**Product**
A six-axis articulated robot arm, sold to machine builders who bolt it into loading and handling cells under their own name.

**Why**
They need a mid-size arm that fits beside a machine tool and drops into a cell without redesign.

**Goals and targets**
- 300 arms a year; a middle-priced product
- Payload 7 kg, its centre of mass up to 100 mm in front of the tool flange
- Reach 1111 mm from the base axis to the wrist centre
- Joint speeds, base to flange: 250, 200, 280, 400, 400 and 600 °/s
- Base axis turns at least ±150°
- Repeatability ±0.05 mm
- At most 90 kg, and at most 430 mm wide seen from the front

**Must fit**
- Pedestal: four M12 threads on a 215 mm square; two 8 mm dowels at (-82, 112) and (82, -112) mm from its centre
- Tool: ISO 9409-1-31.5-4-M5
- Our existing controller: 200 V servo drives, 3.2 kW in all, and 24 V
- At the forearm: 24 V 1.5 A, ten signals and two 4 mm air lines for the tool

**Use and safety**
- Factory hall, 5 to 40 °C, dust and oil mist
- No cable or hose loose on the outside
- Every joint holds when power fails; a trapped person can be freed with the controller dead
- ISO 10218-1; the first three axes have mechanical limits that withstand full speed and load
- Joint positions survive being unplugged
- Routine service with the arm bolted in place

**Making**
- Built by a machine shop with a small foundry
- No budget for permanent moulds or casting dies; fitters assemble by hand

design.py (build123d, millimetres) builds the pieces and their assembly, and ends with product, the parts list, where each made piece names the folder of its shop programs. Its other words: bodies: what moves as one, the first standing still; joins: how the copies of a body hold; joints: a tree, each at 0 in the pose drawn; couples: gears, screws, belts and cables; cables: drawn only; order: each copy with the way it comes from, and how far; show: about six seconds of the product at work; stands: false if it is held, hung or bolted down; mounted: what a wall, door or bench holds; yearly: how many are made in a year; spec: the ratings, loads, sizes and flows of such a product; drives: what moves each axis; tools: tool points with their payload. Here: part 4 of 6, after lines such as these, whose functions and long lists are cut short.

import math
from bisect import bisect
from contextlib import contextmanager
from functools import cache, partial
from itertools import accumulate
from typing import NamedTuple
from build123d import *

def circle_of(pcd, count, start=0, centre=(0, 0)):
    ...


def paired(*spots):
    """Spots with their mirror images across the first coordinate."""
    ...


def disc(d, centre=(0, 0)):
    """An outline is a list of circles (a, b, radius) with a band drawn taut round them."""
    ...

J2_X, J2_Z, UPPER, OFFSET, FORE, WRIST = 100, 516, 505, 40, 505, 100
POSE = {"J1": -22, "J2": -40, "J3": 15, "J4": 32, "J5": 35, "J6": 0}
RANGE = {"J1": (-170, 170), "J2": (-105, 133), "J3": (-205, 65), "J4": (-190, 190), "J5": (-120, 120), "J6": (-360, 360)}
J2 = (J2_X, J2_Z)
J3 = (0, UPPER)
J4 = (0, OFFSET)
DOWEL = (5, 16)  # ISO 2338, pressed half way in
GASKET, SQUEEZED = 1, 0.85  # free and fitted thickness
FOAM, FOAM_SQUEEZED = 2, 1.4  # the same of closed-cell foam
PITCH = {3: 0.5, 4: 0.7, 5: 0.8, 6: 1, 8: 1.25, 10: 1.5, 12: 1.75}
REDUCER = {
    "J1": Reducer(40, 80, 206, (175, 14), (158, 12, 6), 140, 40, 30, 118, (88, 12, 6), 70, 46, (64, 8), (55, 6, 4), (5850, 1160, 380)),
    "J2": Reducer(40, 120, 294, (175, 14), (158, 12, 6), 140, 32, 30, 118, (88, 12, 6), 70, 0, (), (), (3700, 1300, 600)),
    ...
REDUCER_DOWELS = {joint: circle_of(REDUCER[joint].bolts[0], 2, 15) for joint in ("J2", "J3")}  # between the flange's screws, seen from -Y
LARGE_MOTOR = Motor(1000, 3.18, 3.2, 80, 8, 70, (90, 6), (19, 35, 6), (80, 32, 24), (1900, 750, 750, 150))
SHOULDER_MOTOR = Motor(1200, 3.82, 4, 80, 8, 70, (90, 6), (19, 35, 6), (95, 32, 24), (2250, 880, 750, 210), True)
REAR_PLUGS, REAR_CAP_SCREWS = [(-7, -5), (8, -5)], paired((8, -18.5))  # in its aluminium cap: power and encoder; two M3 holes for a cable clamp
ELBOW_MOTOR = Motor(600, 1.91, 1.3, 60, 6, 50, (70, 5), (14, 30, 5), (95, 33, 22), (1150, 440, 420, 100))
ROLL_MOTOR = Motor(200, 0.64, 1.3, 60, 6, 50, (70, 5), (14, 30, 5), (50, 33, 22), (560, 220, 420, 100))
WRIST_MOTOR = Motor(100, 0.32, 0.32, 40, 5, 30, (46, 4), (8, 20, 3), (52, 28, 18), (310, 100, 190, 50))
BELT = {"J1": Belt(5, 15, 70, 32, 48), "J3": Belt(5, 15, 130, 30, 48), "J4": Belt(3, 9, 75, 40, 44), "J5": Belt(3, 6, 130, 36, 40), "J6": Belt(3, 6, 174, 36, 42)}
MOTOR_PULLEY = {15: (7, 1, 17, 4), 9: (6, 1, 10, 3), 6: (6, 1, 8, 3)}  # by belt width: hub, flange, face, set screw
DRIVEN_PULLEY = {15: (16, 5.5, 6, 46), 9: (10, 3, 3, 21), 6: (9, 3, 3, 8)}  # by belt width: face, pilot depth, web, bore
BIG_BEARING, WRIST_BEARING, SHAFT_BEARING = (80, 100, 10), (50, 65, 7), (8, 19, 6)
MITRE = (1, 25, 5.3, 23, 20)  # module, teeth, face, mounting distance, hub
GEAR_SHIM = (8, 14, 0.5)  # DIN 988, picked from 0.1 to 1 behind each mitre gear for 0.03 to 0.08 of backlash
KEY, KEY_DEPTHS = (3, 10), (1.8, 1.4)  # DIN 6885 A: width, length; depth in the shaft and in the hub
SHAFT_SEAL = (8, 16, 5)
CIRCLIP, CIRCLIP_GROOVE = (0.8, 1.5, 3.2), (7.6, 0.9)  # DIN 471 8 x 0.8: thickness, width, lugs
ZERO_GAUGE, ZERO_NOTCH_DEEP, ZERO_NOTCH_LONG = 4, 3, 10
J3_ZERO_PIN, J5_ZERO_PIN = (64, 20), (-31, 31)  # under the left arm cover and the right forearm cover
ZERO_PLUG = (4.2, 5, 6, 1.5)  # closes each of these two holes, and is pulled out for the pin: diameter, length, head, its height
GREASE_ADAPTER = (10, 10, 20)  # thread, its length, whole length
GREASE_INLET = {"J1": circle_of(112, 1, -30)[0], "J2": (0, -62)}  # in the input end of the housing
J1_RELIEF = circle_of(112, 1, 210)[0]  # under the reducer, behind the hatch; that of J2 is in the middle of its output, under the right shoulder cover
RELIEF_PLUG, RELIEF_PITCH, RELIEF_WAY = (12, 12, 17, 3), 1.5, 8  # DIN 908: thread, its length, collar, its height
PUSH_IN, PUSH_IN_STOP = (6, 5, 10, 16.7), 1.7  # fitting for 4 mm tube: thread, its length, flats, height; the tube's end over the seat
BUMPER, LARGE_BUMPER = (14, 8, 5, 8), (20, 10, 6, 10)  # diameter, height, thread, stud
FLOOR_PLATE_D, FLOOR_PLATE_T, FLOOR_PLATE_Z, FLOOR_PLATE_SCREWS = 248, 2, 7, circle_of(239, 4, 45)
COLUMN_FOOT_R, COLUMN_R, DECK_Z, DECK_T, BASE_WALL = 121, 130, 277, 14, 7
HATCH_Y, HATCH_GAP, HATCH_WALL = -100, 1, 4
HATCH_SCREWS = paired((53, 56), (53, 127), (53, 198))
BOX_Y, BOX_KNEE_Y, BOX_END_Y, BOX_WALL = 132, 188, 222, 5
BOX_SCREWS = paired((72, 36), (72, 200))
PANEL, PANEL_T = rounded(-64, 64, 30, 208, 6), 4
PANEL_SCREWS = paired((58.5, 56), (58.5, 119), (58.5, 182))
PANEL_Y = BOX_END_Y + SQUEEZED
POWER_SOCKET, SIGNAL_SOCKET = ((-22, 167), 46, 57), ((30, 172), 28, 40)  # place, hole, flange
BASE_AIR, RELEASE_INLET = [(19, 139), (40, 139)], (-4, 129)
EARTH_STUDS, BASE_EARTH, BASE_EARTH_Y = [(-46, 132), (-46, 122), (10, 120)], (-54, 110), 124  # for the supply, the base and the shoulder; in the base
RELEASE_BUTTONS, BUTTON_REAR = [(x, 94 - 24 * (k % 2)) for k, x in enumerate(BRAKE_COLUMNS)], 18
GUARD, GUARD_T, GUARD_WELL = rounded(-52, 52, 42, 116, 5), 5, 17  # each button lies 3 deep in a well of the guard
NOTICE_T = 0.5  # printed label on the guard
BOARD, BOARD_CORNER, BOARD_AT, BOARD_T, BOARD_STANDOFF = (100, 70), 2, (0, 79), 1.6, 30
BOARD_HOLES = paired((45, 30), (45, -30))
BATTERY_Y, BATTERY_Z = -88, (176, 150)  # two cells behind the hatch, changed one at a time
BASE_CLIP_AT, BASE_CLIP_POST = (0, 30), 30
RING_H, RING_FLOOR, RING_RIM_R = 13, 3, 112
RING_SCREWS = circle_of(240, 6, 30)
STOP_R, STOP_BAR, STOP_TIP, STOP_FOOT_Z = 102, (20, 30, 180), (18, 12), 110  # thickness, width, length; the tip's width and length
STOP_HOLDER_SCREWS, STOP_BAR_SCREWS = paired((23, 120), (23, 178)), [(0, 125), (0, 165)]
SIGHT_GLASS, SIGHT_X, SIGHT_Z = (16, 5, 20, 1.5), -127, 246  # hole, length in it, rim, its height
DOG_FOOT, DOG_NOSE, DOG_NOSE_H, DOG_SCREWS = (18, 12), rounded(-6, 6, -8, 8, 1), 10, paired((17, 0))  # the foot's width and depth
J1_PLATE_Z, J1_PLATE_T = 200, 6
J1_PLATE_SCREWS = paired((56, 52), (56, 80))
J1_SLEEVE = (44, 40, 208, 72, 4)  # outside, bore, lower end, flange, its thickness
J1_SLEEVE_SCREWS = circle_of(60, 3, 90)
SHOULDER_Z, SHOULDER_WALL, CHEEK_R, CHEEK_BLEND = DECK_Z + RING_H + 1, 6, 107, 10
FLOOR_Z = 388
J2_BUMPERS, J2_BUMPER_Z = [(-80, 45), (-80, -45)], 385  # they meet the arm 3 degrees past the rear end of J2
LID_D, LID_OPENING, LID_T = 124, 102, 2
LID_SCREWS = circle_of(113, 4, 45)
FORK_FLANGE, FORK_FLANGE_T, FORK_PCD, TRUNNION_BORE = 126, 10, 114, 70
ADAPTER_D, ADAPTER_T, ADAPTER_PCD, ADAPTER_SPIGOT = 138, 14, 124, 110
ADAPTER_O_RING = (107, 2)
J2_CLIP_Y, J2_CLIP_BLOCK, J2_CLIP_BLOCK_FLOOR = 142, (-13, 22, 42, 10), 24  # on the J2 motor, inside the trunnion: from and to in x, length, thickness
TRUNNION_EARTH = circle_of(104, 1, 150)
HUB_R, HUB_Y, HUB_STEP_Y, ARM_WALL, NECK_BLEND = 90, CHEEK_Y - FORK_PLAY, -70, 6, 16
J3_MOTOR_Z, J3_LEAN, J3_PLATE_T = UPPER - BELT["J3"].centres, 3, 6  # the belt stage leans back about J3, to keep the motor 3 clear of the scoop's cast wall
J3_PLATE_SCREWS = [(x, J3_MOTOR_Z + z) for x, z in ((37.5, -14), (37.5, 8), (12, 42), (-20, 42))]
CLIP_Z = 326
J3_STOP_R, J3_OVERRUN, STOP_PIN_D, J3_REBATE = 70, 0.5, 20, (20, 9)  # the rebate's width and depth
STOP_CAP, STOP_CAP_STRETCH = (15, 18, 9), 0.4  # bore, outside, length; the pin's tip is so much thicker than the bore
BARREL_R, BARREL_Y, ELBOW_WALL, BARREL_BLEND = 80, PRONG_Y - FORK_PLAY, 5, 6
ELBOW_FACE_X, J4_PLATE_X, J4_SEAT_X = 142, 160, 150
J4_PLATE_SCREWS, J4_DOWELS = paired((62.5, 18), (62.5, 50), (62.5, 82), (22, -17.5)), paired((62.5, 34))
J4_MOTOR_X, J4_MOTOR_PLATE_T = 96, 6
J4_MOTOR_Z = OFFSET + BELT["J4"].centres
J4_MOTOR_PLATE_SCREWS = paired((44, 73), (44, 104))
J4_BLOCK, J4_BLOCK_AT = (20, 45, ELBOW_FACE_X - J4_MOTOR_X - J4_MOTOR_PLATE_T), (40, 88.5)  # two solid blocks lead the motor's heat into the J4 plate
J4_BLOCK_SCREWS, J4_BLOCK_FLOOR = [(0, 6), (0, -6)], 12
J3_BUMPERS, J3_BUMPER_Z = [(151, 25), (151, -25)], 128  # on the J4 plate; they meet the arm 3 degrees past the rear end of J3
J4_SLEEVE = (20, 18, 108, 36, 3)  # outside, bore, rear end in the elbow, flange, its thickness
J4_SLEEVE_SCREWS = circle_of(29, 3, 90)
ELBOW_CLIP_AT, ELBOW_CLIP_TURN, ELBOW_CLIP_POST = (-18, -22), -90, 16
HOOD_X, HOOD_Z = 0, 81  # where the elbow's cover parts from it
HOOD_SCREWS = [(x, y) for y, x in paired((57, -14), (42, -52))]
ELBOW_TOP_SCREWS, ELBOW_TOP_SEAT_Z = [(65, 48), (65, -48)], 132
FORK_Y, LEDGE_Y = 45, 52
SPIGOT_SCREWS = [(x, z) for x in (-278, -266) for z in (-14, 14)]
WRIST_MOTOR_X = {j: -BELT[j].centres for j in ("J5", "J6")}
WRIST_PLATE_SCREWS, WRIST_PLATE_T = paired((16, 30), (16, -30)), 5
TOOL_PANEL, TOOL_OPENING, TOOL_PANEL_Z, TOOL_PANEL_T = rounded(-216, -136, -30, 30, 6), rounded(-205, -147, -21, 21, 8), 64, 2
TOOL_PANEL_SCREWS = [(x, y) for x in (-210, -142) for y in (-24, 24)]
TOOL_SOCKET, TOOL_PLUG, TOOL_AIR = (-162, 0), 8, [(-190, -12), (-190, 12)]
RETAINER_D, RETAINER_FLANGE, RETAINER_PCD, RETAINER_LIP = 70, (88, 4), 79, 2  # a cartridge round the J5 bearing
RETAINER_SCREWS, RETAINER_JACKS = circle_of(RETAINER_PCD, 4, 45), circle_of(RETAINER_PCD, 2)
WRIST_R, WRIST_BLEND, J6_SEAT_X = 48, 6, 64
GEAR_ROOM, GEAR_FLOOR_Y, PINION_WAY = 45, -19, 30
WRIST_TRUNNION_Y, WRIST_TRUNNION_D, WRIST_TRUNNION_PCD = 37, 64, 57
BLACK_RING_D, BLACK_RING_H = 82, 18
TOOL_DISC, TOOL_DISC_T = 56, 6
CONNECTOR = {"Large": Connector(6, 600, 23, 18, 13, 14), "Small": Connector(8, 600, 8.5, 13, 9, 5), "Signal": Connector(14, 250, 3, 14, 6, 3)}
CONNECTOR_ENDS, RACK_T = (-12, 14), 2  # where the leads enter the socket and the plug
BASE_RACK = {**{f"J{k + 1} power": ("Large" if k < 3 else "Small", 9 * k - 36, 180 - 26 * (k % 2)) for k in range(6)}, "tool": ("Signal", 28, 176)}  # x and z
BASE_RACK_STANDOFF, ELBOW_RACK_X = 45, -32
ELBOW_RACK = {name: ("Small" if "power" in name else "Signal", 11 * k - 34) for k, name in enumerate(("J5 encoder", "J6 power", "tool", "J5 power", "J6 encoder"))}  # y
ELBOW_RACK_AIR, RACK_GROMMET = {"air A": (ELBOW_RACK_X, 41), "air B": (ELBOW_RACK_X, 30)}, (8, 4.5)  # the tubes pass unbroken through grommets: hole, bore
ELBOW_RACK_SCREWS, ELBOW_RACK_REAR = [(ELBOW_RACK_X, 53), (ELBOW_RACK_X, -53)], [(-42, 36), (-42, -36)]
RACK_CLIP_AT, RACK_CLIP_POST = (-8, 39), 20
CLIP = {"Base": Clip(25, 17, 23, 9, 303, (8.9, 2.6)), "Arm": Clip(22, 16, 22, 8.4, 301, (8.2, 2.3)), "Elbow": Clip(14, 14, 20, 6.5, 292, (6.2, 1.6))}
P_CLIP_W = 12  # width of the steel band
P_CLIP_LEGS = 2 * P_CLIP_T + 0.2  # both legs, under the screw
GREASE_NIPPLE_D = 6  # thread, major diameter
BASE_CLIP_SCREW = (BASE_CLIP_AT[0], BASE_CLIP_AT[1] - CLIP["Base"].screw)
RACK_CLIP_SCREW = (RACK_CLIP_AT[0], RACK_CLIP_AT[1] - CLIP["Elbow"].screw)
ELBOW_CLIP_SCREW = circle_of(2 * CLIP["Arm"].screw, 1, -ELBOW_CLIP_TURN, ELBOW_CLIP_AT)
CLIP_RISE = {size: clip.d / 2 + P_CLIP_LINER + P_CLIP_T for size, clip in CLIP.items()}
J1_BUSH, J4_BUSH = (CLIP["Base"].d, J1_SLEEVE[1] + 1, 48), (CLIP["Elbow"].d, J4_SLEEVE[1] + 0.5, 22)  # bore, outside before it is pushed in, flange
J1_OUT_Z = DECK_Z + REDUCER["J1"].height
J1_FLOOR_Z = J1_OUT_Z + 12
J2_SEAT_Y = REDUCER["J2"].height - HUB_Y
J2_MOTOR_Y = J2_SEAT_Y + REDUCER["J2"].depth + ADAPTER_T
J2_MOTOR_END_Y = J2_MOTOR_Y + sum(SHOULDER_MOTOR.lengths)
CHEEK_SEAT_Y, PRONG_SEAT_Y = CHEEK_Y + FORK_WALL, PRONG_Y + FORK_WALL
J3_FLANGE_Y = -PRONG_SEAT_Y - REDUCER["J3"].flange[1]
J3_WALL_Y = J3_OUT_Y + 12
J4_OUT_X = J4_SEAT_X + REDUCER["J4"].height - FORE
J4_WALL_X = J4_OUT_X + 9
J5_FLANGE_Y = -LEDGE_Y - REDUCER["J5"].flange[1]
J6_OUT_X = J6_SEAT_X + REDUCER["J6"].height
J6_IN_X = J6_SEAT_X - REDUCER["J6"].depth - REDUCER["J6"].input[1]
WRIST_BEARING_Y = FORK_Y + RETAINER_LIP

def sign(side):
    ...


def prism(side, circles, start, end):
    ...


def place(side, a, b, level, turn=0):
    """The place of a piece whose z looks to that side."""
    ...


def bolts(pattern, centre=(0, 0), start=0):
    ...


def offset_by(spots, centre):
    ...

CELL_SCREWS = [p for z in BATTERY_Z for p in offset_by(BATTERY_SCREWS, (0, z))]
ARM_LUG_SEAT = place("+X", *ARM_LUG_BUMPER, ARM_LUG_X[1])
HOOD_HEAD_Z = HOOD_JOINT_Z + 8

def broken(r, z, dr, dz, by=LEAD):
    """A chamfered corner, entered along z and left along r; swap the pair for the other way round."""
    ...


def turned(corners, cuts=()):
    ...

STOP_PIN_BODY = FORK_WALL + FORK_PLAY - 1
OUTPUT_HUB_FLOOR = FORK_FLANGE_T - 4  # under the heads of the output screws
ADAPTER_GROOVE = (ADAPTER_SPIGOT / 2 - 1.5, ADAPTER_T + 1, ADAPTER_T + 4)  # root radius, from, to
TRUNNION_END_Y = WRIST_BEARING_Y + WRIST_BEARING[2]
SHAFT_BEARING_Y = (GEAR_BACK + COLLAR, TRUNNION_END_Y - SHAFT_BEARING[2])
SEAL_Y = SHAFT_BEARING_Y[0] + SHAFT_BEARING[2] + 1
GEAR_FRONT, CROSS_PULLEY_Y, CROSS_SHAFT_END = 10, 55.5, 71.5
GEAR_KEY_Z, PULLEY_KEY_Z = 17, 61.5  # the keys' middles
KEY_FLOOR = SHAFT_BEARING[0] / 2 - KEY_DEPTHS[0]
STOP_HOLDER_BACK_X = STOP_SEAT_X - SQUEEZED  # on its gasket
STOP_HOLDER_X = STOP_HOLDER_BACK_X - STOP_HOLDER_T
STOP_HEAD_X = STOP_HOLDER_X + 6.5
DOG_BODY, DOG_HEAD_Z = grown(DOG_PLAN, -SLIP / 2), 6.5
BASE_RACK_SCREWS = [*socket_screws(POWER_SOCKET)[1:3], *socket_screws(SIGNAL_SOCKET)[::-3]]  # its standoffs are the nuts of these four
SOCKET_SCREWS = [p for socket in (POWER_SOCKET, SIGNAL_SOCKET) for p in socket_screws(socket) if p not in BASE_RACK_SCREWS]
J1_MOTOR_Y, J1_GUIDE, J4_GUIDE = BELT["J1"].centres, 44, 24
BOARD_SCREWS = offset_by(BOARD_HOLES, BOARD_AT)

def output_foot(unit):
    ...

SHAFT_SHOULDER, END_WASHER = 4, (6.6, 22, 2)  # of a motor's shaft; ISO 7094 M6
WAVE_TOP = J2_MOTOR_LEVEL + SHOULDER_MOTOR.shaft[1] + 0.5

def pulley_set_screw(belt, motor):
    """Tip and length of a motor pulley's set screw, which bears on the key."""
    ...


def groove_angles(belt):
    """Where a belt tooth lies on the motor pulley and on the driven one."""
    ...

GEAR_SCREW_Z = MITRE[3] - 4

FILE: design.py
def make_cable_bush(bore, outside, flange):
    return turned([(bore / 2, -12), *broken(outside / 2, -12, -1, 1, 1)[::-1], (outside / 2, 0), (flange / 2, 0), (flange / 2, 2), (bore / 2, 2)])


def make_o_ring(bore, cord):
    with BuildPart() as ring:
        Torus((bore + cord) / 2, cord / 2)
    return ring.part


def make_dowel(d, length):
    return turned([(0, 0), *broken(d / 2, 0, -1, 1)[::-1], *broken(d / 2, length, -1, -1), (0, length)])


def make_ring_terminal():
    with BuildPart() as terminal:
        add(prism("Z", [(0, 0, 4), (0, -9, 2)], 0, 1))
        add(prism("Y", disc(4.4, (0, 2.2)), -14, -7))
        Hole(2.15)
    return terminal.part


WASHER = (4.3, 9, 0.8)  # ISO 7089 M4


def make_ring(bore, outside, length):
    return turned([(bore / 2, 0), (outside / 2, 0), (outside / 2, length), (bore / 2, length)])


# ---------------------------------------------------------------- Where each copy sits, in the order of assembly

BASE = Location()
SHOULDER = Rot(0, 0, POSE["J1"] - 90)
ARM = SHOULDER * Pos(J2_X, 0, J2_Z) * Rot(0, POSE["J2"], 0)
ELBOW_FRAME = ARM * Pos(0, 0, UPPER) * Rot(0, POSE["J3"], 0)
FOREARM = ELBOW_FRAME * Pos(FORE, 0, OFFSET) * Rot(POSE["J4"], 0, 0)
HAND = FOREARM * Rot(0, POSE["J5"], 0)
FLANGE = HAND * Rot(POSE["J6"], 0, 0)
FRAME = {"base": BASE, "shoulder": SHOULDER, "upper arm": ARM, "elbow": ELBOW_FRAME, "forearm": FOREARM, "wrist": HAND, "flange": FLANGE}
FLIP = Rot(180, 0, 0)
WHITE = "#f1f1f3 paint"

AT, PIECES, BODIES, SCREW_SIZE = {}, {}, {name: [] for name in FRAME}, {}
STEPS, JOINS, JOINTS, COUPLES = [[]], [], [], []


def point(at, *xyz):
    return [round(v, 4) for v in (at * Pos(*xyz)).position] if xyz else [round(v, 4) for v in at.position]


def way(at, *xyz):
    return [round(v, 6) for v in (at * Pos(*(xyz or (0, 0, 1)))).position - at.position]


def made(name, material, finish, **more):
    PIECES[name] = {"folder": name.lower().replace(" ", "_"), "material": material, "finish": finish, **more}


def bought(name, what, material=None, finish=None, grams=None, threads=(), **more):
    given = {"material": material, "finish": finish, "grams": grams, "threads": list(threads), **more}
    PIECES[name] = {"bought": what, **{k: v for k, v in given.items() if v}}


def thread(d, start, end, male=False, pitch=None):
    return {"male": male, "d": d, "pitch": pitch or PITCH[d], "from": list(start), "to": list(end)}


def threads_at(d, spots, start, end, male=False):
    return [thread(d, (*p, start), (*p, end), male) for p in spots]


def copy(name, body, *places):
    names = []
    for at in places:
        AT.setdefault(name, []).append(at)
        names.append(f"{name}-{len(AT[name])}")
    BODIES.setdefault(body, []).extend(names)
    return names


def step(names, towards=None, travel=450, **how):
    STEPS[-1].append({"put": names, **({"from": towards, "travel": travel} if towards else {}), **how})
    return names


def put(name, body, at, towards=None, **how):
    """One piece, which comes in along its own z unless another way is given."""
    return step(copy(name, body, at), None if "path" in how or "in_place" in how else towards or way(at), **how)[0]


@contextmanager
def bench(name, towards=None, **how):
    """What is built aside and then fitted as one."""
    STEPS.append([])
    yield
    steps = STEPS.pop()
    steps[0] = {"put": steps[0]["put"]}
    STEPS[-1].append({"group": name, "steps": steps})
    step(["@" + name], towards, **how)


def screws(size, body, frame, side, level, spots, kind="Screw"):
    """Class 12.9 and blackened where they carry a drive or a link, stainless on covers and panels. All but the earth screws go in with medium threadlocker."""
    name = "{} M{}x{}".format(kind, *size)
    SCREW_SIZE[name] = size
    bought(name, "{} M{}x{}".format("ISO7380" if kind == "Button screw" else "ISO4762", *size), finish="blackened steel" if kind == "Screw" else "stainless steel")
    places = [frame * place(side, a, b, level) for a, b in spots]
    return step(copy(name, body, *places), way(places[0]))


cover_screws, button_screws = partial(screws, kind="Cover screw"), partial(screws, kind="Button screw")


def set_screw(size, body, at):
    name = "Set screw M{}x{}".format(*size)
    SCREW_SIZE[name] = size
    bought(name, "ISO4026 M{}x{}".format(*size), finish="blackened steel")
    return put(name, body, at)


def hinge(name, on, at, **more):
    JOINTS.append({"name": name, "type": "hinge", "on": on, "moves": more.pop("moves", name), "at": point(at), "axis": way(at), **more})


def sense(a, b):
    """1 if two joints' axes point the same way, else -1."""
    axes = {joint["name"]: Vector(*joint["axis"]) for joint in JOINTS}
    return round(axes[a].dot(axes[b]))


for name, on, moves, at in (
        ("J1", "base", "shoulder", Pos(0, 0, J1_OUT_Z)), ("J2", "shoulder", "upper arm", ARM * place("+Y", 0, 0, 0)), ("J3", "upper arm", "elbow", ELBOW_FRAME * place("+Y", 0, 0, 0)),
        ("J4", "elbow", "forearm", FOREARM * place("+X", 0, 0, J4_OUT_X)), ("J5", "forearm", "wrist", HAND * place("+Y", 0, 0, 0)), ("J6", "wrist", "flange", HAND * place("+X", 0, 0, J6_OUT_X))):
    hinge(name, on, at, moves=moves, range=[limit - POSE[name] for limit in RANGE[name]])

for name in ("Base", "Hatch", "Connector box", "Shoulder", "Upper arm", "Arm cover", "Elbow housing", "Elbow cover", "Forearm root", "Forearm", "Forearm cover"):
    made(name, "aluminium A356", WHITE)  # heat-treated to T6 between casting and milling, which has no step of its own
for name in ("Shoulder cover", "J4 plate", "Stop holder"):
    made(name, "aluminium 6061-T6", WHITE)
for name in ("Waist ring", "Wrist body"):
    made(name, "aluminium 6061-T6", "#0b4fc4 anodised aluminium")
for name in ("Trunnion", "Motor adapter", "Wrist trunnion", "J4 motor block", "J2 clip block"):
    made(name, "aluminium 6061-T6", "aluminium")
for name in ("Output hub", "Stop dog", "Bearing retainer", "Cross shaft", "Pinion shaft", "Flange ring", "Tool flange"):
    made(name, "alloy steel 42CrMo4", "blackened steel")
for name in ("J1 motor plate", "J3 motor plate", "Wrist motor plate", "Stop pin", "Connector panel", "Tool panel", "Floor plate"):
    made(name, "mild steel S235", "zinc steel")
for name in ("Box gasket", "Hatch gasket", "Shoulder gasket", "Panel gasket", "Lid gasket", "Tool gasket", "Floor gasket", "Holder gasket"):
    made(name, "rubber NBR", "black rubber")
for name in ("Arm gasket", "Forearm gasket", "Elbow gasket"):
    made(name, "silicone", "#e4e4e6 rubber")
for name in ("J1 cable sleeve", "J4 cable sleeve"):
    made(name, "acetal (POM)", "white plastic")
made("Shoulder lid", "aluminium 5052-H32", WHITE)
for name in ("Oblong pad", "J4 motor plate", "Button guard", "Base plug rack", "Elbow plug rack"):
    made(name, "aluminium 5052-H32", "aluminium")
made("Stop bar", "structural steel S355", "zinc steel")
made("Corner post", "stainless steel 303", "stainless steel")
made("Battery and brake board", "FR4", "green")
made("Elbow arch gasket", "foam", "#e4e4e6 rubber")  # closed-cell, self-adhesive
made("Stop foam", "foam", "black rubber")  # closed-cell, glued in along its edges

MOTOR_NAME = {LARGE_MOTOR: "Large motor", SHOULDER_MOTOR: "J2 motor", ELBOW_MOTOR: "J3 motor", ROLL_MOTOR: "J4 motor", WRIST_MOTOR: "Wrist motor"}
MOTORS = {}


def reducer(joint, carrier, driven, housing, output, shaft):
    """The three parts of a reducer; the input is a body of its own. That of J2 goes in later, on its motor's shaft."""
    unit, name, on_motor = REDUCER[joint], joint + " reducer", joint == "J2"
    what = f"strain wave reducer, closed unit {unit.size}, {unit.ratio} to 1, {unit.torque} N m, with crossed roller output bearing and seals"
    what += ", for motor mounting, wave generator on an Oldham hub" * on_motor + ", grease inlet M6 and outlet M12" * (joint in GREASE_INLET) + ", a dowel hole and a radial dowel slot" * (joint in REDUCER_DOWELS)
    low, deep = -unit.depth, 1.5 * unit.output_bolts[2] + 1.5
    ports = threads_at(PUSH_IN[0], [GREASE_INLET[joint]], low, low + 7) if joint in GREASE_INLET else []
    ports += {"J1": [thread(RELIEF_PLUG[0], (*J1_RELIEF, low), (*J1_RELIEF, low + RELIEF_PLUG[1] + 2), pitch=RELIEF_PITCH)], "J2": threads_at(6, circle_of(ADAPTER_PCD, 6), low, low + 13)}.get(joint, [])
    outlet = [thread(RELIEF_PLUG[0], (0, 0, unit.height - 3), (0, 0, output_foot(unit)), pitch=RELIEF_PITCH)] * on_motor
    input_holes = () if on_motor else threads_at(unit.input_bolts[2], bolts(unit.input_bolts), low - unit.input[1], low - unit.input[1] + 5.6)
    bought(name + " housing", what, "alloy steel", "blackened steel" if joint == "J6" else "grey steel", unit.grams[0], ports)
    bought(name + " output", what, "bearing steel", "bright steel", unit.grams[1], threads_at(unit.output_bolts[2], bolts(unit.output_bolts), unit.height, unit.height - deep) + outlet)
    bought(name + " input", what, "alloy steel", "bright steel", unit.grams[2], input_holes)
    names = copy(name + " housing", carrier, housing) + copy(name + " output", driven, output) + copy(name + " input", joint + " input", shaft)
    hinge(joint + " input", carrier, housing)
    carried = -1 if on_motor else 1  # the J2 housing rides on the link that it drives
    COUPLES.append({"follows": joint + " input", "drive": joint, "ratio": -unit.ratio * carried * sense(joint, joint + " input"), "between": [names[2], names[1]], "unit": True})
    step(names[:2] if on_motor else names, way(housing))
    return names[2]


def motor(joint, spec, carrier, at, rotor_body, rotor_at, towards):
    name, what = MOTOR_NAME[spec], f"AC servo motor {spec.frame} frame, {spec.watts} W, 200 V, {spec.torque} N m, with 24 V brake {spec.brake} N m, 17-bit absolute encoder and plugs"
    what += " on its aluminium rear cap, sealed at shaft and pilot" * spec.rear_plugs
    end, cap = -sum(spec.lengths), ("aluminium", "black paint") if spec.rear_plugs else ("PBT", "black plastic")
    taps = {"rotor": threads_at(6, [(0, 0)], spec.shaft[1], spec.shaft[1] - 16), "encoder": threads_at(3, REAR_CAP_SCREWS, end, end + 8)} if spec.rear_plugs else {}
    for part, look, grams in zip(("stator", "rotor", "brake", "encoder"), (("steel", "black paint"), ("steel", "bright steel"), ("steel", "dark grey paint"), cap), spec.grams):
        bought(f"{name} {part}", what, *look, grams, taps.get(part, ()))
    names = [copy(f"{name} {part}", *((rotor_body, rotor_at) if part == "rotor" else (carrier, at)))[0] for part in ("stator", "rotor", "brake", "encoder")]
    MOTORS[joint] = (spec, carrier, at, names)
    step(names, towards)


def motor_screws(spec, carrier, at, length):
    screws((spec.bolts[1], length), carrier, at, "-Z", -spec.flange, circle_of(spec.bolts[0], 4, 45))


def pulley_place(joint, housing, stage):
    """The driven pulley on a reducer's input end, turned to take the belt's teeth, and the input shaft under it."""
    unit, belt = REDUCER[joint], BELT[joint]
    reach = unit.depth + unit.input[1] - DRIVEN_PULLEY[belt.width][1]
    seat_at = housing * Pos(0, 0, -reach)
    across = Vector(way(stage * Rot(0, 0, groove_angles(belt)[1]), 1, 0, 0))
    at = Plane(seat_at.position, across, -Vector(way(housing))).location
    return at, at * Pos(0, 0, -reach) * FLIP


def reducer_with_pulley(joint, name, carrier, driven, housing, output, stage, screw_length):
    at, shaft = pulley_place(joint, housing, stage)
    reducer(joint, carrier, driven, housing, output, shaft)
    belt = BELT[joint]
    what = f"timing pulley HTD {belt.pitch}M, {belt.driven} teeth, hobbed, {belt.width} mm belt, finish-bored and drilled for a spigot of {REDUCER[joint].input[0]}"
    bought(name, what, "aluminium 6061", "aluminium", {15: 64, 9: 12, 6: 15}[belt.width])
    pulley, unit = put(name, joint + " input", at), REDUCER[joint]
    screws((unit.input_bolts[2], screw_length), joint + " input", at, "+Z", sum(DRIVEN_PULLEY[BELT[joint].width][1:3]), bolts(unit.input_bolts))
    return pulley, (at * Pos(0, 0, DRIVEN_PULLEY[BELT[joint].width][0] / 2)).position


PULLEY_NAME = {"J1": "J1 motor pulley", "J3": "J3 motor pulley", "J4": "J4 motor pulley", "J5": "Wrist pulley", "J6": "Wrist pulley"}


def keyed_pulley(name, belt, teeth, spec, body, at):
    (hub, _, _, size), (tip, length) = MOTOR_PULLEY[belt.width], pulley_set_screw(belt, spec)
    grams = round(teeth * {15: 3, 9: 0.95, 6: 0.7}[belt.width])
    bought(name, f"timing pulley HTD {belt.pitch}M, {teeth} teeth, {belt.width} mm belt, bore {spec.shaft[0]} with keyway", "aluminium 6061", "aluminium", grams, [thread(size, (tip + 0.5, 0, hub / 2), (tip + length + 1, 0, hub / 2))])
    pulley = put(name, body, at)
    set_screw((size, length), body, at * place("+X", 0, hub / 2, tip + length))
    return pulley


def pulley_middle(belt):
    hub, flange, face, _ = MOTOR_PULLEY[belt.width]
    return hub + flange + face / 2


def motor_on_plate(joint, spec, carrier, plate, plate_at, stage, turn, middle, screw_length):
    """stage: the motor's face, with x toward the driven pulley; middle: a point in the belt's plane."""
    belt, rotor = BELT[joint], joint + " rotor"
    height, spin = (middle - stage.position).dot(Vector(way(stage))), stage * Rot(0, 0, groove_angles(belt)[0])
    put(plate, carrier, plate_at)
    motor(joint, spec, carrier, stage * Rot(0, 0, turn), rotor, spin, way(stage, 0, 0, -1))
    motor_screws(spec, carrier, stage, screw_length)
    hinge(rotor, carrier, stage)
    return keyed_pulley(PULLEY_NAME[joint], belt, belt.driver, spec, rotor, spin * Pos(0, 0, height - pulley_middle(belt))), stage * Pos(0, 0, height)


def fit_belt(joint, carrier, at, pulley, driven, driven_joint):
    belt, name = BELT[joint], joint + " belt"
    bought(name, f"timing belt HTD {belt.pitch}M, {belt.width} wide, endless, {belt.teeth * belt.pitch} long", "rubber", "black rubber", round(belt.teeth * belt.pitch ** 2 * belt.width / 1450, 1), flexible=True)
    COUPLES.append({"follows": joint + " rotor", "drive": driven_joint, "between": [pulley, driven], "belt": put(name, carrier, at, in_place="wound")})  # an endless belt, laid on with the motor plate slid in


def bearing(name, what, sizes, grams, inner_body, outer_body, at, towards):
    for ring, share in (("inner", 0.35), ("outer", 0.65)):
        bought(f"{name} {ring} ring", what, *(("bearing steel", "ground steel", round(grams * share)) if grams else ()))
    return step(copy(name + " inner ring", inner_body, at) + copy(name + " outer ring", outer_body, at), towards)


def fork_bearing(outer_link, inner_link, housing, level):
    at = FRAME[inner_link] * place("+Y", 0, 0, level - BIG_BEARING[2])
    inner, outer = bearing("Fork bearing", "sealed thin section ball bearing 80 x 100 x 10", BIG_BEARING, 150, outer_link, inner_link, at, way(at))
    JOINS.append([outer, housing, "press"])
    return inner


def trunnion(link, ring, centre, level):
    at = FRAME[link] * place("+Y", *centre, level)
    JOINS.append([ring, put("Trunnion", link, at), "glue"])
    screws((6, 20), link, at, "+Z", FORK_FLANGE_T, circle_of(FORK_PCD, 6))


def dowels(link, housing, side, level, spots):
    places = [FRAME[link] * place(side, *p, level - sign(side) * DOWEL[1] / 2) for p in spots]
    JOINS.extend([dowel, housing, "press"] for dowel in step(copy("Dowel", link, *places), way(places[0])))


def connector(size, body, at, rack):
    form, name = CONNECTOR[size], size + " connector"
    bought(name, f"wire-to-wire connector, {form.poles} poles, {form.volts} V, {form.amps} A, latched plug and snap-in socket", "PA6", "black plastic", form.grams)
    JOINS.append([put(name, body, at), rack, "snap"])


def gasket(name, body, at, towards):
    put(name, body, at * Pos(0, 0, (SQUEEZED - GASKET) / 2), towards)


def facing(frame, side, level):
    """The place of a flat piece or cover drawn with z as its y, on either side of a link."""
    return frame * place(side, 0, 0, level) * (Rot(0, 0, 180) if side == "+Y" else Location())


def panel_part(name, what, finish, grams, d, body, at, panel):
    bought(name, what, "brass", finish, grams, [thread(d, (0, 0, 0), (0, 0, -9), True, 1)])
    bought(name + " nut", "panel nut M{}x1".format(d), "brass", "nickel", {12: 1.4, 16: 2.8}[d], [thread(d, (0, 0, 0), (0, 0, -3), False, 1)])
    put(name, body, at)
    put(name + " nut", body, at * Pos(0, 0, -panel), way(at, 0, 0, -1))


def cable_clip(size, body, at):
    """The harness is wrapped in rubber tape to the bore of each clip and bush, and only there; the tape isn't drawn"""
    clip = CLIP[size]
    what = f"P-clip {clip.d} mm, band {P_CLIP_W} wide, rubber-lined steel, M5"
    bought(size + " clip band", what, "zinc steel", "zinc steel", clip.grams[0], flexible=True)
    bought(size + " clip liner", what, "rubber", "black rubber", clip.grams[1], flexible=True)
    step(copy(size + " clip band", body, at) + copy(size + " clip liner", body, at), way(at))
    screws((5, 8), body, at, "+Z", P_CLIP_LEGS, [(clip.screw, 0)])


def cable_bush(joint, sizes, grams, body, at):
    """Grips the harness in the turning end of a cable sleeve."""
    name = joint + " cable bush"
    bought(name, f"slit rubber cable bush, bore {sizes[0]}, for a hole of {int(sizes[1] - 0.5)}", "rubber", "black rubber", grams)
    JOINS.append([put(name, body, at), joint + " cable sleeve-1", "press"])


def standoff(name, size, length, stud, material, grams):
    kind = f"+ {stud}, male-female" if stud else "female-female"
    threads = [thread(size, (0, 0, 0), (0, 0, -stud), True)] * bool(stud) + [thread(size, (0, 0, length), (0, 0, length - 2.5 * size if stud else 0))]
    bought(name, f"hexagon standoff M{size} x {length} {kind}, {material}", material, "brass" if material == "brass" else "zinc steel", grams, threads)


def earth_terminal(body, at, length):
    put("Earth terminal", body, at)
    cover_screws((4, length), body, at, "+Z", 1, [(0, 0)])


bought("Earth terminal", "ring terminal M4, toothed, 2.5 mm2", "copper", "tin", 1)
AIR_FITTING = ("Air fitting", "bulkhead push-in fitting M12, 4 mm tube", "nickel", 12, 12)
bought("Dowel", "ISO2338 {}x{}".format(*DOWEL))
bought("Grease nipple", "grease nipple M6, DIN 71412 A, straight", "zinc steel", "zinc steel", 3.1, [thread(6, (0, 0, -5.5), (0, 0, 0), True)])
bought("Angled grease nipple", "grease nipple M6, DIN 71412 C, 90 degrees", "brass", "brass", 8.3, [thread(6, (0, 0, -5.5), (0, 0, 0), True)])
bought("Relief plug", "screw plug DIN 908 M12 x 1.5, with sealing ring", "steel", "zinc steel", 14, [thread(RELIEF_PLUG[0], (0, 0, -RELIEF_PLUG[1]), (0, 0, 0), True, RELIEF_PITCH)])
bought("Grease fitting", "push-in fitting M6, straight, 4 mm tube", "nickel-plated brass", "nickel", 7.9, [thread(PUSH_IN[0], (0, 0, -PUSH_IN[1]), (0, 0, 0), True)])
bought("Grease adapter", "flush push-in adapter M10, tapped M6, 4 mm tube", "nickel-plated brass", "nickel", 8,
       [thread(GREASE_ADAPTER[0], (0, 0, 1 - GREASE_ADAPTER[1]), (0, 0, 0), True), thread(GREASE_NIPPLE_D, (0, 0, 0), (0, 0, -7.5))])
for name, sizes, grams in (("Bumper", BUMPER, 3), ("Large bumper", LARGE_BUMPER, 8)):
    bought(name, "polyurethane bumper {} x {}, stud M{} x {}".format(*sizes), "polyurethane", "#e4e4e6 rubber", grams, [thread(sizes[2], (0, 0, -sizes[3]), (0, 0, 0), True)])

# J1
step(copy("Base", "base", BASE))
JOINS.append([put("Stop foam", "base", Pos(0, 0, DECK_Z - DECK_T + 1)), "Base-1", "glue"])
at = Pos(0, 0, DECK_Z)
stage = place("+Z", 0, J1_MOTOR_Y, J1_PLATE_Z, -90)
J1_FITTING = place("-Z", *GREASE_INLET["J1"], DECK_Z - REDUCER["J1"].depth)
with bench("J1 reducer", [0, 0, 1]):
    driven, middle = reducer_with_pulley("J1", "Large reducer pulley", "base", "shoulder", at, SHOULDER * at, stage, 10)
    put("Grease fitting", "base", J1_FITTING)
    put("Relief plug", "base", place("-Z", *J1_RELIEF, DECK_Z - REDUCER["J1"].depth))
screws((6, 25), "base", at, "+Z", REDUCER["J1"].flange[1], bolts(REDUCER["J1"].bolts))
bought("J1 cable grommet", "rubber grommet, hole 44, bore 36, panel 6", "rubber", "black rubber", 8)
with bench("J1 motor", path=[[0, 0, -45], [0, -32, 0], [0, 0, -260]]):
    pulley, belt_at = motor_on_plate("J1", LARGE_MOTOR, "base", "J1 motor plate", Pos(0, 0, J1_PLATE_Z), stage, 180, middle, 14)
    put("J1 cable grommet", "base", Pos(0, 0, J1_PLATE_Z))
fit_belt("J1", "base", belt_at, pulley, driven, "J1 input")
screws((6, 16), "base", BASE, "-Z", J1_PLATE_Z, J1_PLATE_SCREWS)
put("Waist ring", "base", at)
screws((5, 16), "base", at, "+Z", RING_H - 6, RING_SCREWS)
gasket("Holder gasket", "base", place("+X", 0, 0, STOP_HOLDER_BACK_X), [-1, 0, 0])
put("Stop holder", "base", BASE, [-1, 0, 0])
cover_screws((5, 12), "base", BASE, "-X", STOP_HOLDER_X, STOP_HOLDER_SCREWS)
put("Stop bar", "base", Pos(-STOP_R, 0, STOP_FOOT_Z))
screws((6, 16), "base", BASE, "-X", STOP_HEAD_X, STOP_BAR_SCREWS)
bought("Sight glass", "press-in sight glass for a hole of {}".format(SIGHT_GLASS[0]), "PC", "clear", 1.2)
JOINS.append([put("Sight glass", "base", place("-X", 0, SIGHT_Z, SIGHT_X)), "Base-1", "press"])
with bench("shoulder", [0, 0, 1]):
    put("Shoulder", "shoulder", SHOULDER)
    dog_at = SHOULDER * Pos(0, STOP_R, SHOULDER_Z)
    put("Stop dog", "shoulder", dog_at, [0, 0, -1])
    screws((6, 16), "shoulder", dog_at, "-Z", DOG_HEAD_Z, DOG_SCREWS)
    step(copy("Bumper", "shoulder", *(SHOULDER * Pos(*p, J2_BUMPER_Z) for p in J2_BUMPERS)), [0, 0, 1])
screws((6, 20), "shoulder", SHOULDER, "+Z", J1_FLOOR_Z, bolts(REDUCER["J1"].output_bolts))
put("J1 cable sleeve", "shoulder", SHOULDER * Pos(0, 0, J1_FLOOR_Z))
screws((4, 10), "shoulder", SHOULDER, "+Z", J1_FLOOR_Z + J1_SLEEVE[4], J1_SLEEVE_SCREWS)
cable_bush("J1", J1_BUSH, 15, "shoulder", SHOULDER * Pos(0, 0, J1_FLOOR_Z + J1_SLEEVE[4]))
gasket("Lid gasket", "shoulder", SHOULDER * Pos(0, 0, FLOOR_Z - LID_T - SQUEEZED), [0, 0, 1])
put("Shoulder lid", "shoulder", SHOULDER * Pos(0, 0, FLOOR_Z - LID_T))
button_screws((4, 10), "shoulder", SHOULDER, "+Z", FLOOR_Z, LID_SCREWS)

# J2
unit, at = REDUCER["J2"], ARM * place("-Y", 0, 0, J2_SEAT_Y)
adapter_at = ARM * place("-Y", 0, 0, J2_MOTOR_Y)
J2_FITTING, output_at = at * place("-Z", *GREASE_INLET["J2"], -unit.depth), SHOULDER * place("-Y", *J2, J2_SEAT_Y)
bought("Shaft end washer", "extra large washer ISO 7094 M6, 22 x 2", "steel", "zinc steel", 5.4)
bought("O-ring", "ORING {}x{}".format(*ADAPTER_O_RING), finish="black rubber")
with bench("upper arm", way(ARM), travel=600):
    put("Upper arm", "upper arm", ARM)
    put("Large bumper", "upper arm", ARM * ARM_LUG_SEAT)
    ring = fork_bearing("shoulder", "upper arm", "Upper arm-1", HUB_Y)
    dowels("upper arm", "Upper arm-1", "-Y", J2_SEAT_Y, REDUCER_DOWELS["J2"])
    with bench("J2 drive", way(at)):
        generator = reducer("J2", "upper arm", "shoulder", at, output_at, at)
        put("Grease fitting", "upper arm", J2_FITTING)
        put("Relief plug", "shoulder", output_at * Pos(0, 0, unit.height - 3))
        with bench("J2 motor", way(at, 0, 0, -1)):
            put("Motor adapter", "upper arm", adapter_at)
            put("O-ring", "upper arm", adapter_at * Pos(0, 0, sum(ADAPTER_GROOVE[1:]) / 2))
            motor("J2", SHOULDER_MOTOR, "upper arm", adapter_at, "J2 input", adapter_at, way(at, 0, 0, -1))
            motor_screws(SHOULDER_MOTOR, "upper arm", adapter_at, 20)
            step([generator], way(at))
            put("Shaft end washer", "J2 input", at * Pos(0, 0, WAVE_TOP))
            screws((6, 16), "J2 input", at, "+Z", WAVE_TOP + END_WASHER[2], [(0, 0)])
        screws((6, 16), "upper arm", adapter_at, "-Z", 7, circle_of(ADAPTER_PCD, 6))
    screws((6, 25), "upper arm", at, "+Z", unit.flange[1], bolts(unit.bolts))
at = SHOULDER * place("-Y", *J2, -CHEEK_SEAT_Y)
put("Output hub", "shoulder", at)
screws((6, 30), "shoulder", at, "+Z", OUTPUT_HUB_FLOOR, bolts(unit.output_bolts))
screws((6, 20), "shoulder", at, "+Z", FORK_FLANGE_T, circle_of(FORK_PCD, 12))
trunnion("shoulder", ring, J2, CHEEK_SEAT_Y)
with bench("J2 clip", way(ARM, 0, 1, 0)):  # closed round the harness outside, then pushed home with it
    put("J2 clip block", "upper arm", ARM * Pos(0, J2_MOTOR_END_Y, -CLIP_RISE["Arm"]))
    cable_clip("Arm", "upper arm", ARM * Pos(0, J2_CLIP_Y, -CLIP_RISE["Arm"]))
screws((3, 30), "upper arm", ARM, "+Y", J2_MOTOR_END_Y + J2_CLIP_BLOCK_FLOOR, REAR_CAP_SCREWS)
SHOULDER_EARTH = SHOULDER * place("+Y", *J2, CHEEK_SEAT_Y) * Pos(*TRUNNION_EARTH[0], FORK_FLANGE_T) * Rot(0, 0, 180)
earth_terminal("shoulder", SHOULDER_EARTH, 6)

# J3
put("Elbow housing", "elbow", ELBOW_FRAME, way(ARM))
unit, at = REDUCER["J3"], ARM * place("+Y", *J3, J3_FLANGE_Y)
leaning = ARM * Pos(0, 0, UPPER) * Rot(0, J3_LEAN, 0) * Pos(0, 0, -UPPER)
stage = leaning * place("-Y", 0, J3_MOTOR_Z, -PRONG_SEAT_Y, 90)
dowels("upper arm", "Upper arm-1", "-Y", -PRONG_SEAT_Y, offset_by(REDUCER_DOWELS["J3"], J3))
with bench("J3 reducer", way(stage)):
    driven, middle = reducer_with_pulley("J3", "Large reducer pulley", "upper arm", "elbow", at, ELBOW_FRAME * place("+Y", 0, 0, J3_FLANGE_Y), stage, 10)
screws((5, 16), "upper arm", at, "-Z", 5.5, bolts(unit.bolts))
screws((5, 20), "elbow", ELBOW_FRAME, "+Y", J3_WALL_Y, bolts(unit.output_bolts))
standoff("Elbow clip post", 5, ELBOW_CLIP_POST, 8, "steel", 6.5)
put("Elbow clip post", "elbow", ELBOW_FRAME * place("+Y", *ELBOW_CLIP_SCREW[0], J3_WALL_Y))
cable_clip("Arm", "elbow", ELBOW_FRAME * place("+Y", *ELBOW_CLIP_AT, J3_WALL_Y + ELBOW_CLIP_POST, ELBOW_CLIP_TURN))
bought("Stop cap", "polyurethane sleeve {} x {} x {}, 95 Shore A".format(*STOP_CAP), "TPU", "black rubber", 0.8)
pin_at = ARM * place("-Y", 0, UPPER - J3_STOP_R, PRONG_SEAT_Y)
with bench("J3 stop", way(ARM, 0, 1, 0)):  # pressed in flush; the trunnion's flange laps over it
    pin = put("Stop pin", "upper arm", pin_at)
    JOINS.extend([[put("Stop cap", "upper arm", pin_at * Pos(0, 0, STOP_PIN_BODY)), pin, "press"], [pin, "Upper arm-1", "press"]])
trunnion("upper arm", fork_bearing("upper arm", "elbow", "Elbow housing-1", BARREL_Y), J3, PRONG_SEAT_Y)
with bench("J3 motor", way(stage)):
    pulley, belt_at = motor_on_plate("J3", ELBOW_MOTOR, "upper arm", "J3 motor plate", facing(leaning, "-Y", -PRONG_SEAT_Y), stage, 180, middle, 12)
fit_belt("J3", "upper arm", belt_at, pulley, driven, "J3 input")
screws((5, 14), "upper arm", leaning, "-Y", -PRONG_SEAT_Y - J3_PLATE_T, J3_PLATE_SCREWS)

# J4
unit, at = REDUCER["J4"], ELBOW_FRAME * place("+X", *J4, J4_SEAT_X)
stage = ELBOW_FRAME * place("+X", 0, J4_MOTOR_Z, J4_MOTOR_X, -90)
bought("Washer M4", "ISO7089 M4", finish="zinc steel")
bought("J4 cable grommet", "rubber grommet, hole 24, bore 18, panel 6", "rubber", "black rubber", 2)
dowels("elbow", "Elbow housing-1", "+X", ELBOW_FACE_X, J4_DOWELS)
with bench("J4 drive", way(at)):
    put("J4 plate", "elbow", ELBOW_FRAME)
    with bench("J4 reducer", way(at)):
        driven, middle = reducer_with_pulley("J4", "J4 reducer pulley", "elbow", "forearm", at, FOREARM * place("+X", 0, 0, J4_SEAT_X - FORE), stage, 8)
    screws((3, 14), "elbow", at, "+Z", unit.flange[1], bolts(unit.bolts))
    step(copy("Bumper", "elbow", *(ELBOW_FRAME * Pos(*p, J3_BUMPER_Z) for p in J3_BUMPERS)), way(ELBOW_FRAME))
    for turn, p in zip((0, 180), paired(J4_BLOCK_AT)):
        block_at = ELBOW_FRAME * place("-X", *p, ELBOW_FACE_X, turn)
        put("J4 motor block", "elbow", block_at)
        screws((4, 20), "elbow", block_at, "+Z", J4_BLOCK_FLOOR, J4_BLOCK_SCREWS)
    with bench("J4 motor", path=[way(ELBOW_FRAME, 0, 0, 5), way(ELBOW_FRAME, -200, 0, 0)]):
        pulley, belt_at = motor_on_plate("J4", ROLL_MOTOR, "elbow", "J4 motor plate", ELBOW_FRAME * place("+X", 0, 0, J4_MOTOR_X), stage, -90, middle, 12)
        put("J4 cable grommet", "elbow", ELBOW_FRAME * place("+X", *J4, J4_MOTOR_X))
    fit_belt("J4", "elbow", belt_at, pulley, driven, "J4 input")
    step(copy("Washer M4", "elbow", *(ELBOW_FRAME * place("-X", *p, J4_MOTOR_X) for p in J4_MOTOR_PLATE_SCREWS)), way(at, 0, 0, -1))
    screws((4, 16), "elbow", ELBOW_FRAME, "-X", J4_MOTOR_X - WASHER[2], J4_MOTOR_PLATE_SCREWS)
screws((5, 20), "elbow", ELBOW_FRAME, "+X", J4_PLATE_X - 7, J4_PLATE_SCREWS)
put("Forearm root", "forearm", FOREARM, way(at))
screws((4, 16), "forearm", FOREARM, "+X", J4_WALL_X, bolts(unit.output_bolts))
put("J4 cable sleeve", "forearm", FOREARM * place("+X", 0, 0, J4_WALL_X))
screws((3, 8), "forearm", FOREARM, "+X", J4_WALL_X + J4_SLEEVE[4], J4_SLEEVE_SCREWS)
cable_bush("J4", J4_BUSH, 2, "forearm", FOREARM * place("+X", 0, 0, J4_WALL_X + J4_SLEEVE[4]))
put("Forearm", "forearm", FOREARM, way(at))
for side in ("+Y", "-Y"):
    screws((6, 20), "forearm", FOREARM, side, sign(side) * LEDGE_Y, SPIGOT_SCREWS)

# J5
put("Wrist body", "wrist", HAND, way(FOREARM, 1, 0, 0))
unit, at = REDUCER["J5"], FOREARM * place("+Y", 0, 0, J5_FLANGE_Y)
stage = FOREARM * place("-Y", WRIST_MOTOR_X["J5"], 0, -LEDGE_Y)
with bench("J5 reducer", way(stage)):
    driven, middle = reducer_with_pulley("J5", "J5 reducer pulley", "forearm", "wrist", at, HAND * place("+Y", 0, 0, J5_FLANGE_Y), stage, 8)
screws((3, 12), "forearm", at, "-Z", 0, bolts(unit.bolts))
screws((3, 12), "wrist", HAND, "+Y", GEAR_FLOOR_Y, bolts(unit.output_bolts))
with bench("J5 motor", way(stage)):
    pulley, belt_at = motor_on_plate("J5", WRIST_MOTOR, "forearm", "Wrist motor plate", stage, stage, 0, middle, 10)
fit_belt("J5", "forearm", belt_at, pulley, driven, "J5 input")
screws((4, 10), "forearm", stage, "+Z", WRIST_PLATE_T, WRIST_PLATE_SCREWS)

# J6
stage, across = FOREARM * place("+Y", WRIST_MOTOR_X["J6"], 0, LEDGE_Y), HAND * place("+Y", 0, 0, 0)
shaft_at = FOREARM * place("+Y", 0, 0, 0, groove_angles(BELT["J6"])[1])
bought("Mitre gear", "mitre gear module 1, 25 teeth, bore 8 with keyway, case-hardened", "alloy steel", "blackened steel", 26, [thread(4, (5.5, 0, GEAR_SCREW_Z), (MITRE[4] / 2, 0, GEAR_SCREW_Z))])
bought("Gear shim", "shim ring DIN 988 {} x {} x {}".format(*GEAR_SHIM), "steel", "bright steel", 0.4)
bought("Key", "parallel key DIN 6885 A {0} x {0} x {1}".format(*KEY), "steel", "bright steel", 0.7)
bought("Circlip", "shaft circlip DIN 471 8 x 0.8", "spring steel", "blackened steel", 0.2, flexible=True)
bought("Shaft seal", "rotary shaft seal {} x {} x {}, FKM".format(*SHAFT_SEAL), "rubber", "black rubber", 1.5)
hinge("J6 cross shaft", "wrist", across)


def key(body, shaft, middle):
    put("Key", body, shaft * place("+X", 0, middle, KEY_FLOOR))


def mitre_gear(body, at, towards):
    """The gear room is packed a third full with the grease of the reducers."""
    put("Gear shim", body, at * Pos(0, 0, MITRE[3]), towards)
    key(body, at, GEAR_KEY_Z)
    gear = put("Mitre gear", body, at, towards)
    set_screw((4, 4), body, at * place("+X", 0, GEAR_SCREW_Z, KEY_FLOOR + KEY[0] + 4))
    return gear


with bench("wrist trunnion", way(across)):
    put("Wrist trunnion", "wrist", across)
    JOINS.append([put("Shaft seal", "wrist", across * Pos(0, 0, SEAL_Y), way(across, 0, 0, -1)), "Wrist trunnion-1", "press"])
    for y, out in zip(SHAFT_BEARING_Y, (-1, 1)):
        bearing("Shaft bearing", "BEARING 698", SHAFT_BEARING, None, "J6 cross shaft", "wrist", shaft_at * Pos(0, 0, y), way(across, 0, 0, out))
    put("Cross shaft", "J6 cross shaft", shaft_at, way(across, 0, 0, -1))
    put("Circlip", "J6 cross shaft", shaft_at * Pos(0, 0, TRUNNION_END_Y + CIRCLIP_GROOVE[1] - CIRCLIP[0]))
    gear = mitre_gear("J6 cross shaft", shaft_at, way(across, 0, 0, -1))
    key("J6 cross shaft", shaft_at, PULLEY_KEY_Z)
    driven = keyed_pulley("Cross shaft pulley", BELT["J6"], BELT["J6"].driven, WRIST_MOTOR, "J6 cross shaft", shaft_at * Pos(0, 0, CROSS_PULLEY_Y))
screws((3, 10), "wrist", HAND, "+Y", WRIST_TRUNNION_Y + 4, circle_of(WRIST_TRUNNION_PCD, 6))
with bench("wrist bearing", way(across)):  # two M4 screws in its flange draw it out again, and lay the trunnion's screws bare
    put("Bearing retainer", "forearm", FOREARM * place("+Y", 0, 0, 0))
    rings = bearing("Wrist bearing", "sealed thin section ball bearing 50 x 65 x 7", WRIST_BEARING, 50, "wrist", "forearm", across * Pos(0, 0, WRIST_BEARING_Y), way(across))
JOINS.extend([[rings[1], "Bearing retainer-1", "press"], [rings[0], "Wrist trunnion-1", "glue"]])
screws((3, 10), "forearm", FOREARM, "+Y", LEDGE_Y + RETAINER_FLANGE[1], RETAINER_SCREWS)
middle = (shaft_at * Pos(0, 0, CROSS_PULLEY_Y + pulley_middle(BELT["J6"]))).position
with bench("J6 motor", way(stage)):
    pulley, belt_at = motor_on_plate("J6", WRIST_MOTOR, "forearm", "Wrist motor plate", stage, stage, 180, middle, 10)
fit_belt("J6", "forearm", belt_at, pulley, driven, "J6 cross shaft")
screws((4, 10), "forearm", stage, "+Z", WRIST_PLATE_T, WRIST_PLATE_SCREWS)
unit, at = REDUCER["J6"], HAND * place("+X", 0, 0, J6_SEAT_X)
mesh_turn = 180 / MITRE[1] - groove_angles(BELT["J6"])[1] + POSE["J5"]  # a gap of the pinion meets a tooth of the gear
pinion_at = HAND * place("+X", 0, 0, 0, mesh_turn)
with bench("J6 reducer", way(at)):
    reducer("J6", "wrist", "flange", at, FLANGE * place("+X", 0, 0, J6_SEAT_X), pinion_at * Pos(0, 0, J6_SEAT_X))
    put("Pinion shaft", "J6 input", pinion_at, way(at, 0, 0, -1))
    screws((3, 8), "J6 input", pinion_at, "-Z", J6_IN_X - 4, bolts(unit.input_bolts))
    pinion = mitre_gear("J6 input", pinion_at, way(at, 0, 0, -1))
COUPLES.append({"follows": "J6 cross shaft", "drive": "J6 input", "ratio": -1, "between": [gear, pinion]})
put("Flange ring", "wrist", at * Pos(0, 0, unit.flange[1]))
screws((3, 30), "wrist", at, "+Z", unit.flange[1] + BLACK_RING_H - 2, bolts(unit.bolts))
at = FLANGE * place("+X", 0, 0, J6_OUT_X)
put("Tool flange", "flange", at)
screws((3, 8), "flange", at, "+Z", TOOL_DISC_T - 3, bolts(unit.output_bolts))

# Harness ends and clips
at = FOREARM * Pos(0, 0, TOOL_PANEL_Z)
gasket("Tool gasket", "forearm", at * Pos(0, 0, -SQUEEZED), way(at))
with bench("tool panel", way(at)):
    put("Tool panel", "forearm", at)
    panel_part("Tool socket", "circular connector M12 A, 12 pins, panel socket M16 with rear header and plug, 30 V, 1.5 A", "nickel", 16, 16, "forearm", at * Pos(*TOOL_SOCKET, TOOL_PANEL_T), TOOL_PANEL_T)
    for p in TOOL_AIR:
        panel_part(*AIR_FITTING, "forearm", at * Pos(*p, TOOL_PANEL_T), TOOL_PANEL_T)
cover_screws((3, 8), "forearm", at, "+Z", TOOL_PANEL_T, TOOL_PANEL_SCREWS)
cable_clip("Arm", "upper arm", ARM * place("+Y", 0, CLIP_Z, PRONG_SEAT_Y))
standoff("Rack clip post", 5, RACK_CLIP_POST, 0, "steel", 6)
bought("Rack grommet", "rubber grommet, hole {}, bore {}, panel {}".format(*RACK_GROMMET, RACK_T), "rubber", "black rubber", 0.3)
ELBOW_RACK_TOP = ELBOW_FRAME * Pos(0, 0, HOOD_Z + RACK_T)
with bench("elbow plug rack", way(ELBOW_FRAME)):
    rack = put("Elbow plug rack", "elbow", ELBOW_FRAME * Pos(0, 0, HOOD_Z))
    for size, y in ELBOW_RACK.values():
        connector(size, "elbow", ELBOW_RACK_TOP * Pos(ELBOW_RACK_X, y), rack)
    step(copy("Rack grommet", "elbow", *(ELBOW_FRAME * Pos(*p, HOOD_Z) for p in ELBOW_RACK_AIR.values())), way(ELBOW_FRAME))
    put("Rack clip post", "elbow", ELBOW_RACK_TOP * Pos(*RACK_CLIP_SCREW))
    button_screws((5, 8), "elbow", ELBOW_FRAME, "-Z", HOOD_Z, [RACK_CLIP_SCREW])
    cable_clip("Elbow", "elbow", ELBOW_RACK_TOP * Pos(*RACK_CLIP_AT, RACK_CLIP_POST) * Rot(0, 0, -90))
cover_screws((3, 8), "elbow", ELBOW_RACK_TOP, "+Z", 0, ELBOW_RACK_SCREWS)
button_screws((4, 10), "elbow", ELBOW_FRAME, "+Z", ELBOW_TOP_SEAT_Z, ELBOW_TOP_SCREWS)

BASE_EARTH_AT = place("+Y", *BASE_EARTH, BASE_EARTH_Y, 90)
earth_terminal("base", BASE_EARTH_AT, 8)
gasket("Box gasket", "base", facing(BASE, "+Y", BOX_Y), [0, 1, 0])
put("Connector box", "base", BASE, [0, 1, 0])
cover_screws((5, 30), "base", BASE, "+Y", BOX_Y + SQUEEZED + 20, BOX_SCREWS)
PANEL_INSIDE, PANEL_FRONT_Y = place("-Y", 0, 0, PANEL_Y), PANEL_Y + PANEL_T
BOARD_PLACE = PANEL_INSIDE * Pos(*BOARD_AT, BOARD_STANDOFF)
bought("Power socket", "circular panel connector, size 32, 35 pins, 7 of 23 A and 28 of 13 A, inlet of the 200 V motor supply and the 24 V brake supply", "aluminium", "dark grey paint", 130)
bought("Signal socket", "circular panel connector, size 20, 36 pins, 250 V, 3 A", "aluminium", "dark grey paint", 55)
standoff("Board standoff", 3, BOARD_STANDOFF, 0, "brass", 5)
standoff("Rack standoff", 3, BASE_RACK_STANDOFF, 0, "brass", 7.5)
BASE_RACK_FACE = PANEL_INSIDE * Pos(0, 0, BASE_RACK_STANDOFF + RACK_T)
gasket("Panel gasket", "base", facing(BASE, "+Y", BOX_END_Y), [0, 1, 0])
with bench("connector panel", [0, 1, 0]):
    put("Connector panel", "base", PANEL_INSIDE * Pos(0, 0, -PANEL_T))
    for name, socket in (("Power socket", POWER_SOCKET), ("Signal socket", SIGNAL_SOCKET)):
        put(name, "base", place("+Y", *socket[0], PANEL_FRONT_Y))
    cover_screws((3, 6), "base", BASE, "+Y", PANEL_FRONT_Y + 3, SOCKET_SCREWS)
    for p in BASE_AIR:
        panel_part(*AIR_FITTING, "base", place("+Y", *p, PANEL_FRONT_Y), PANEL_T)
    for p in RELEASE_BUTTONS:
        panel_part("Brake release button", "panel push button 12 mm, flush, momentary, 24 V 2 A", "stainless steel", 9, 12, "base", place("+Y", *p, PANEL_FRONT_Y), PANEL_T)
    panel_part("Release inlet", "DC panel socket 5.5 x 2.5, M12, sealed, inlet for a 24 V supply, 5 A", "nickel", 8, 12, "base", place("+Y", *RELEASE_INLET, PANEL_FRONT_Y), PANEL_T)
    for p in EARTH_STUDS:
        earth_terminal("base", PANEL_INSIDE * Pos(*p) * Rot(0, 0, 90), 5)
    put("Button guard", "base", PANEL_INSIDE * Pos(0, 0, -PANEL_T - GUARD_T), [0, 1, 0])
    bought("Brake notice", "printed self-adhesive label, joint numbers J1 to J6 at its holes, and: J2 AND J3 LET THE ARM SINK. FIRST LET A SECOND PERSON OR A HOIST TAKE ITS WEIGHT", "aluminium", "#f2c400 paint", 8)
    JOINS.append([put("Brake notice", "base", PANEL_INSIDE * Pos(0, 0, -PANEL_T - GUARD_T - NOTICE_T), [0, 1, 0]), "Button guard-1", "glue"])
    step(copy("Board standoff", "base", *(PANEL_INSIDE * Pos(*p) for p in BOARD_SCREWS)), [0, -1, 0])
    cover_screws((3, 16), "base", BASE, "+Y", PANEL_FRONT_Y + GUARD_T, BOARD_SCREWS)
    put("Battery and brake board", "base", BOARD_PLACE)
    cover_screws((3, 8), "base", BOARD_PLACE, "+Z", BOARD_T, BOARD_HOLES)
    step(copy("Rack standoff", "base", *(PANEL_INSIDE * Pos(*p) for p in BASE_RACK_SCREWS)), [0, -1, 0])
    cover_screws((3, 12), "base", BASE, "+Y", PANEL_FRONT_Y + 3, BASE_RACK_SCREWS)
    rack = put("Base plug rack", "base", BASE_RACK_FACE * Pos(0, 0, -RACK_T))
    cover_screws((3, 8), "base", BASE_RACK_FACE, "+Z", 0, BASE_RACK_SCREWS)
    for size, x, z in BASE_RACK.values():
        connector(size, "base", BASE_RACK_FACE * Pos(x, z) * Rot(0, 0, 90), rack)
cover_screws((4, 12), "base", BASE, "+Y", PANEL_FRONT_Y, PANEL_SCREWS)
bought("Encoder battery", "lithium thionyl chloride cell ER14505, 3.6 V, not rechargeable, in a holder with lead and plug", "PP", "black plastic", 28)
step(copy("Encoder battery", "base", *(place("-Y", 0, z, BATTERY_Y) for z in BATTERY_Z)), [0, -1, 0])
cover_screws((3, 8), "base", BASE, "-Y", BATTERY_Y - 2, CELL_SCREWS)

# Covers and what else shows
standoff("Base clip post", 5, BASE_CLIP_POST, 0, "steel", 12)
gasket("Floor gasket", "base", Pos(0, 0, FLOOR_PLATE_Z), [0, 0, -1])
with bench("floor plate", [0, 0, -1]):
    put("Floor plate", "base", Pos(0, 0, FLOOR_PLATE_Z - FLOOR_PLATE_T))
    put("Base clip post", "base", Pos(*BASE_CLIP_SCREW, FLOOR_PLATE_Z))
    button_screws((5, 8), "base", BASE, "-Z", FLOOR_PLATE_Z - FLOOR_PLATE_T, [BASE_CLIP_SCREW])
    cable_clip("Base", "base", Pos(*BASE_CLIP_AT, FLOOR_PLATE_Z + BASE_CLIP_POST) * Rot(0, 0, -90))
cover_screws((4, 10), "base", BASE, "-Z", FLOOR_PLATE_Z - FLOOR_PLATE_T, FLOOR_PLATE_SCREWS)
gasket("Hatch gasket", "base", facing(BASE, "-Y", HATCH_Y), [0, -1, 0])
put("Hatch", "base", BASE, [0, -1, 0])
cover_screws((4, 14), "base", BASE, "-Y", HATCH_Y - SQUEEZED - 5, HATCH_SCREWS)
gasket("Elbow gasket", "elbow", ELBOW_FRAME * Pos(0, 0, HOOD_Z), way(ELBOW_FRAME))
JOINS.append([put("Elbow arch gasket", "elbow", ELBOW_FRAME * place("+X", 0, 0, HOOD_X - FOAM), way(ELBOW_FRAME)), "Elbow housing-1", "glue"])
put("Elbow cover", "elbow", ELBOW_FRAME, way(ELBOW_FRAME, -0.6, 0, 0.8))
cover_screws((4, 16), "elbow", ELBOW_FRAME, "+Z", HOOD_HEAD_Z, HOOD_SCREWS)
bought("Zero plug", "rubber plug for a hole of {}, head {}".format(ZERO_GAUGE, ZERO_PLUG[2]), "rubber", "black rubber", 0.1)
for body, housing, at in (("upper arm", "Upper arm-1", ARM * place("+Y", *offset_by([J3_ZERO_PIN], J3)[0], PRONG_SEAT_Y)), ("forearm", "Forearm-1", FOREARM * place("-Y", *J5_ZERO_PIN, -LEDGE_Y))):
    JOINS.append([put("Zero plug", body, at), housing, "press"])
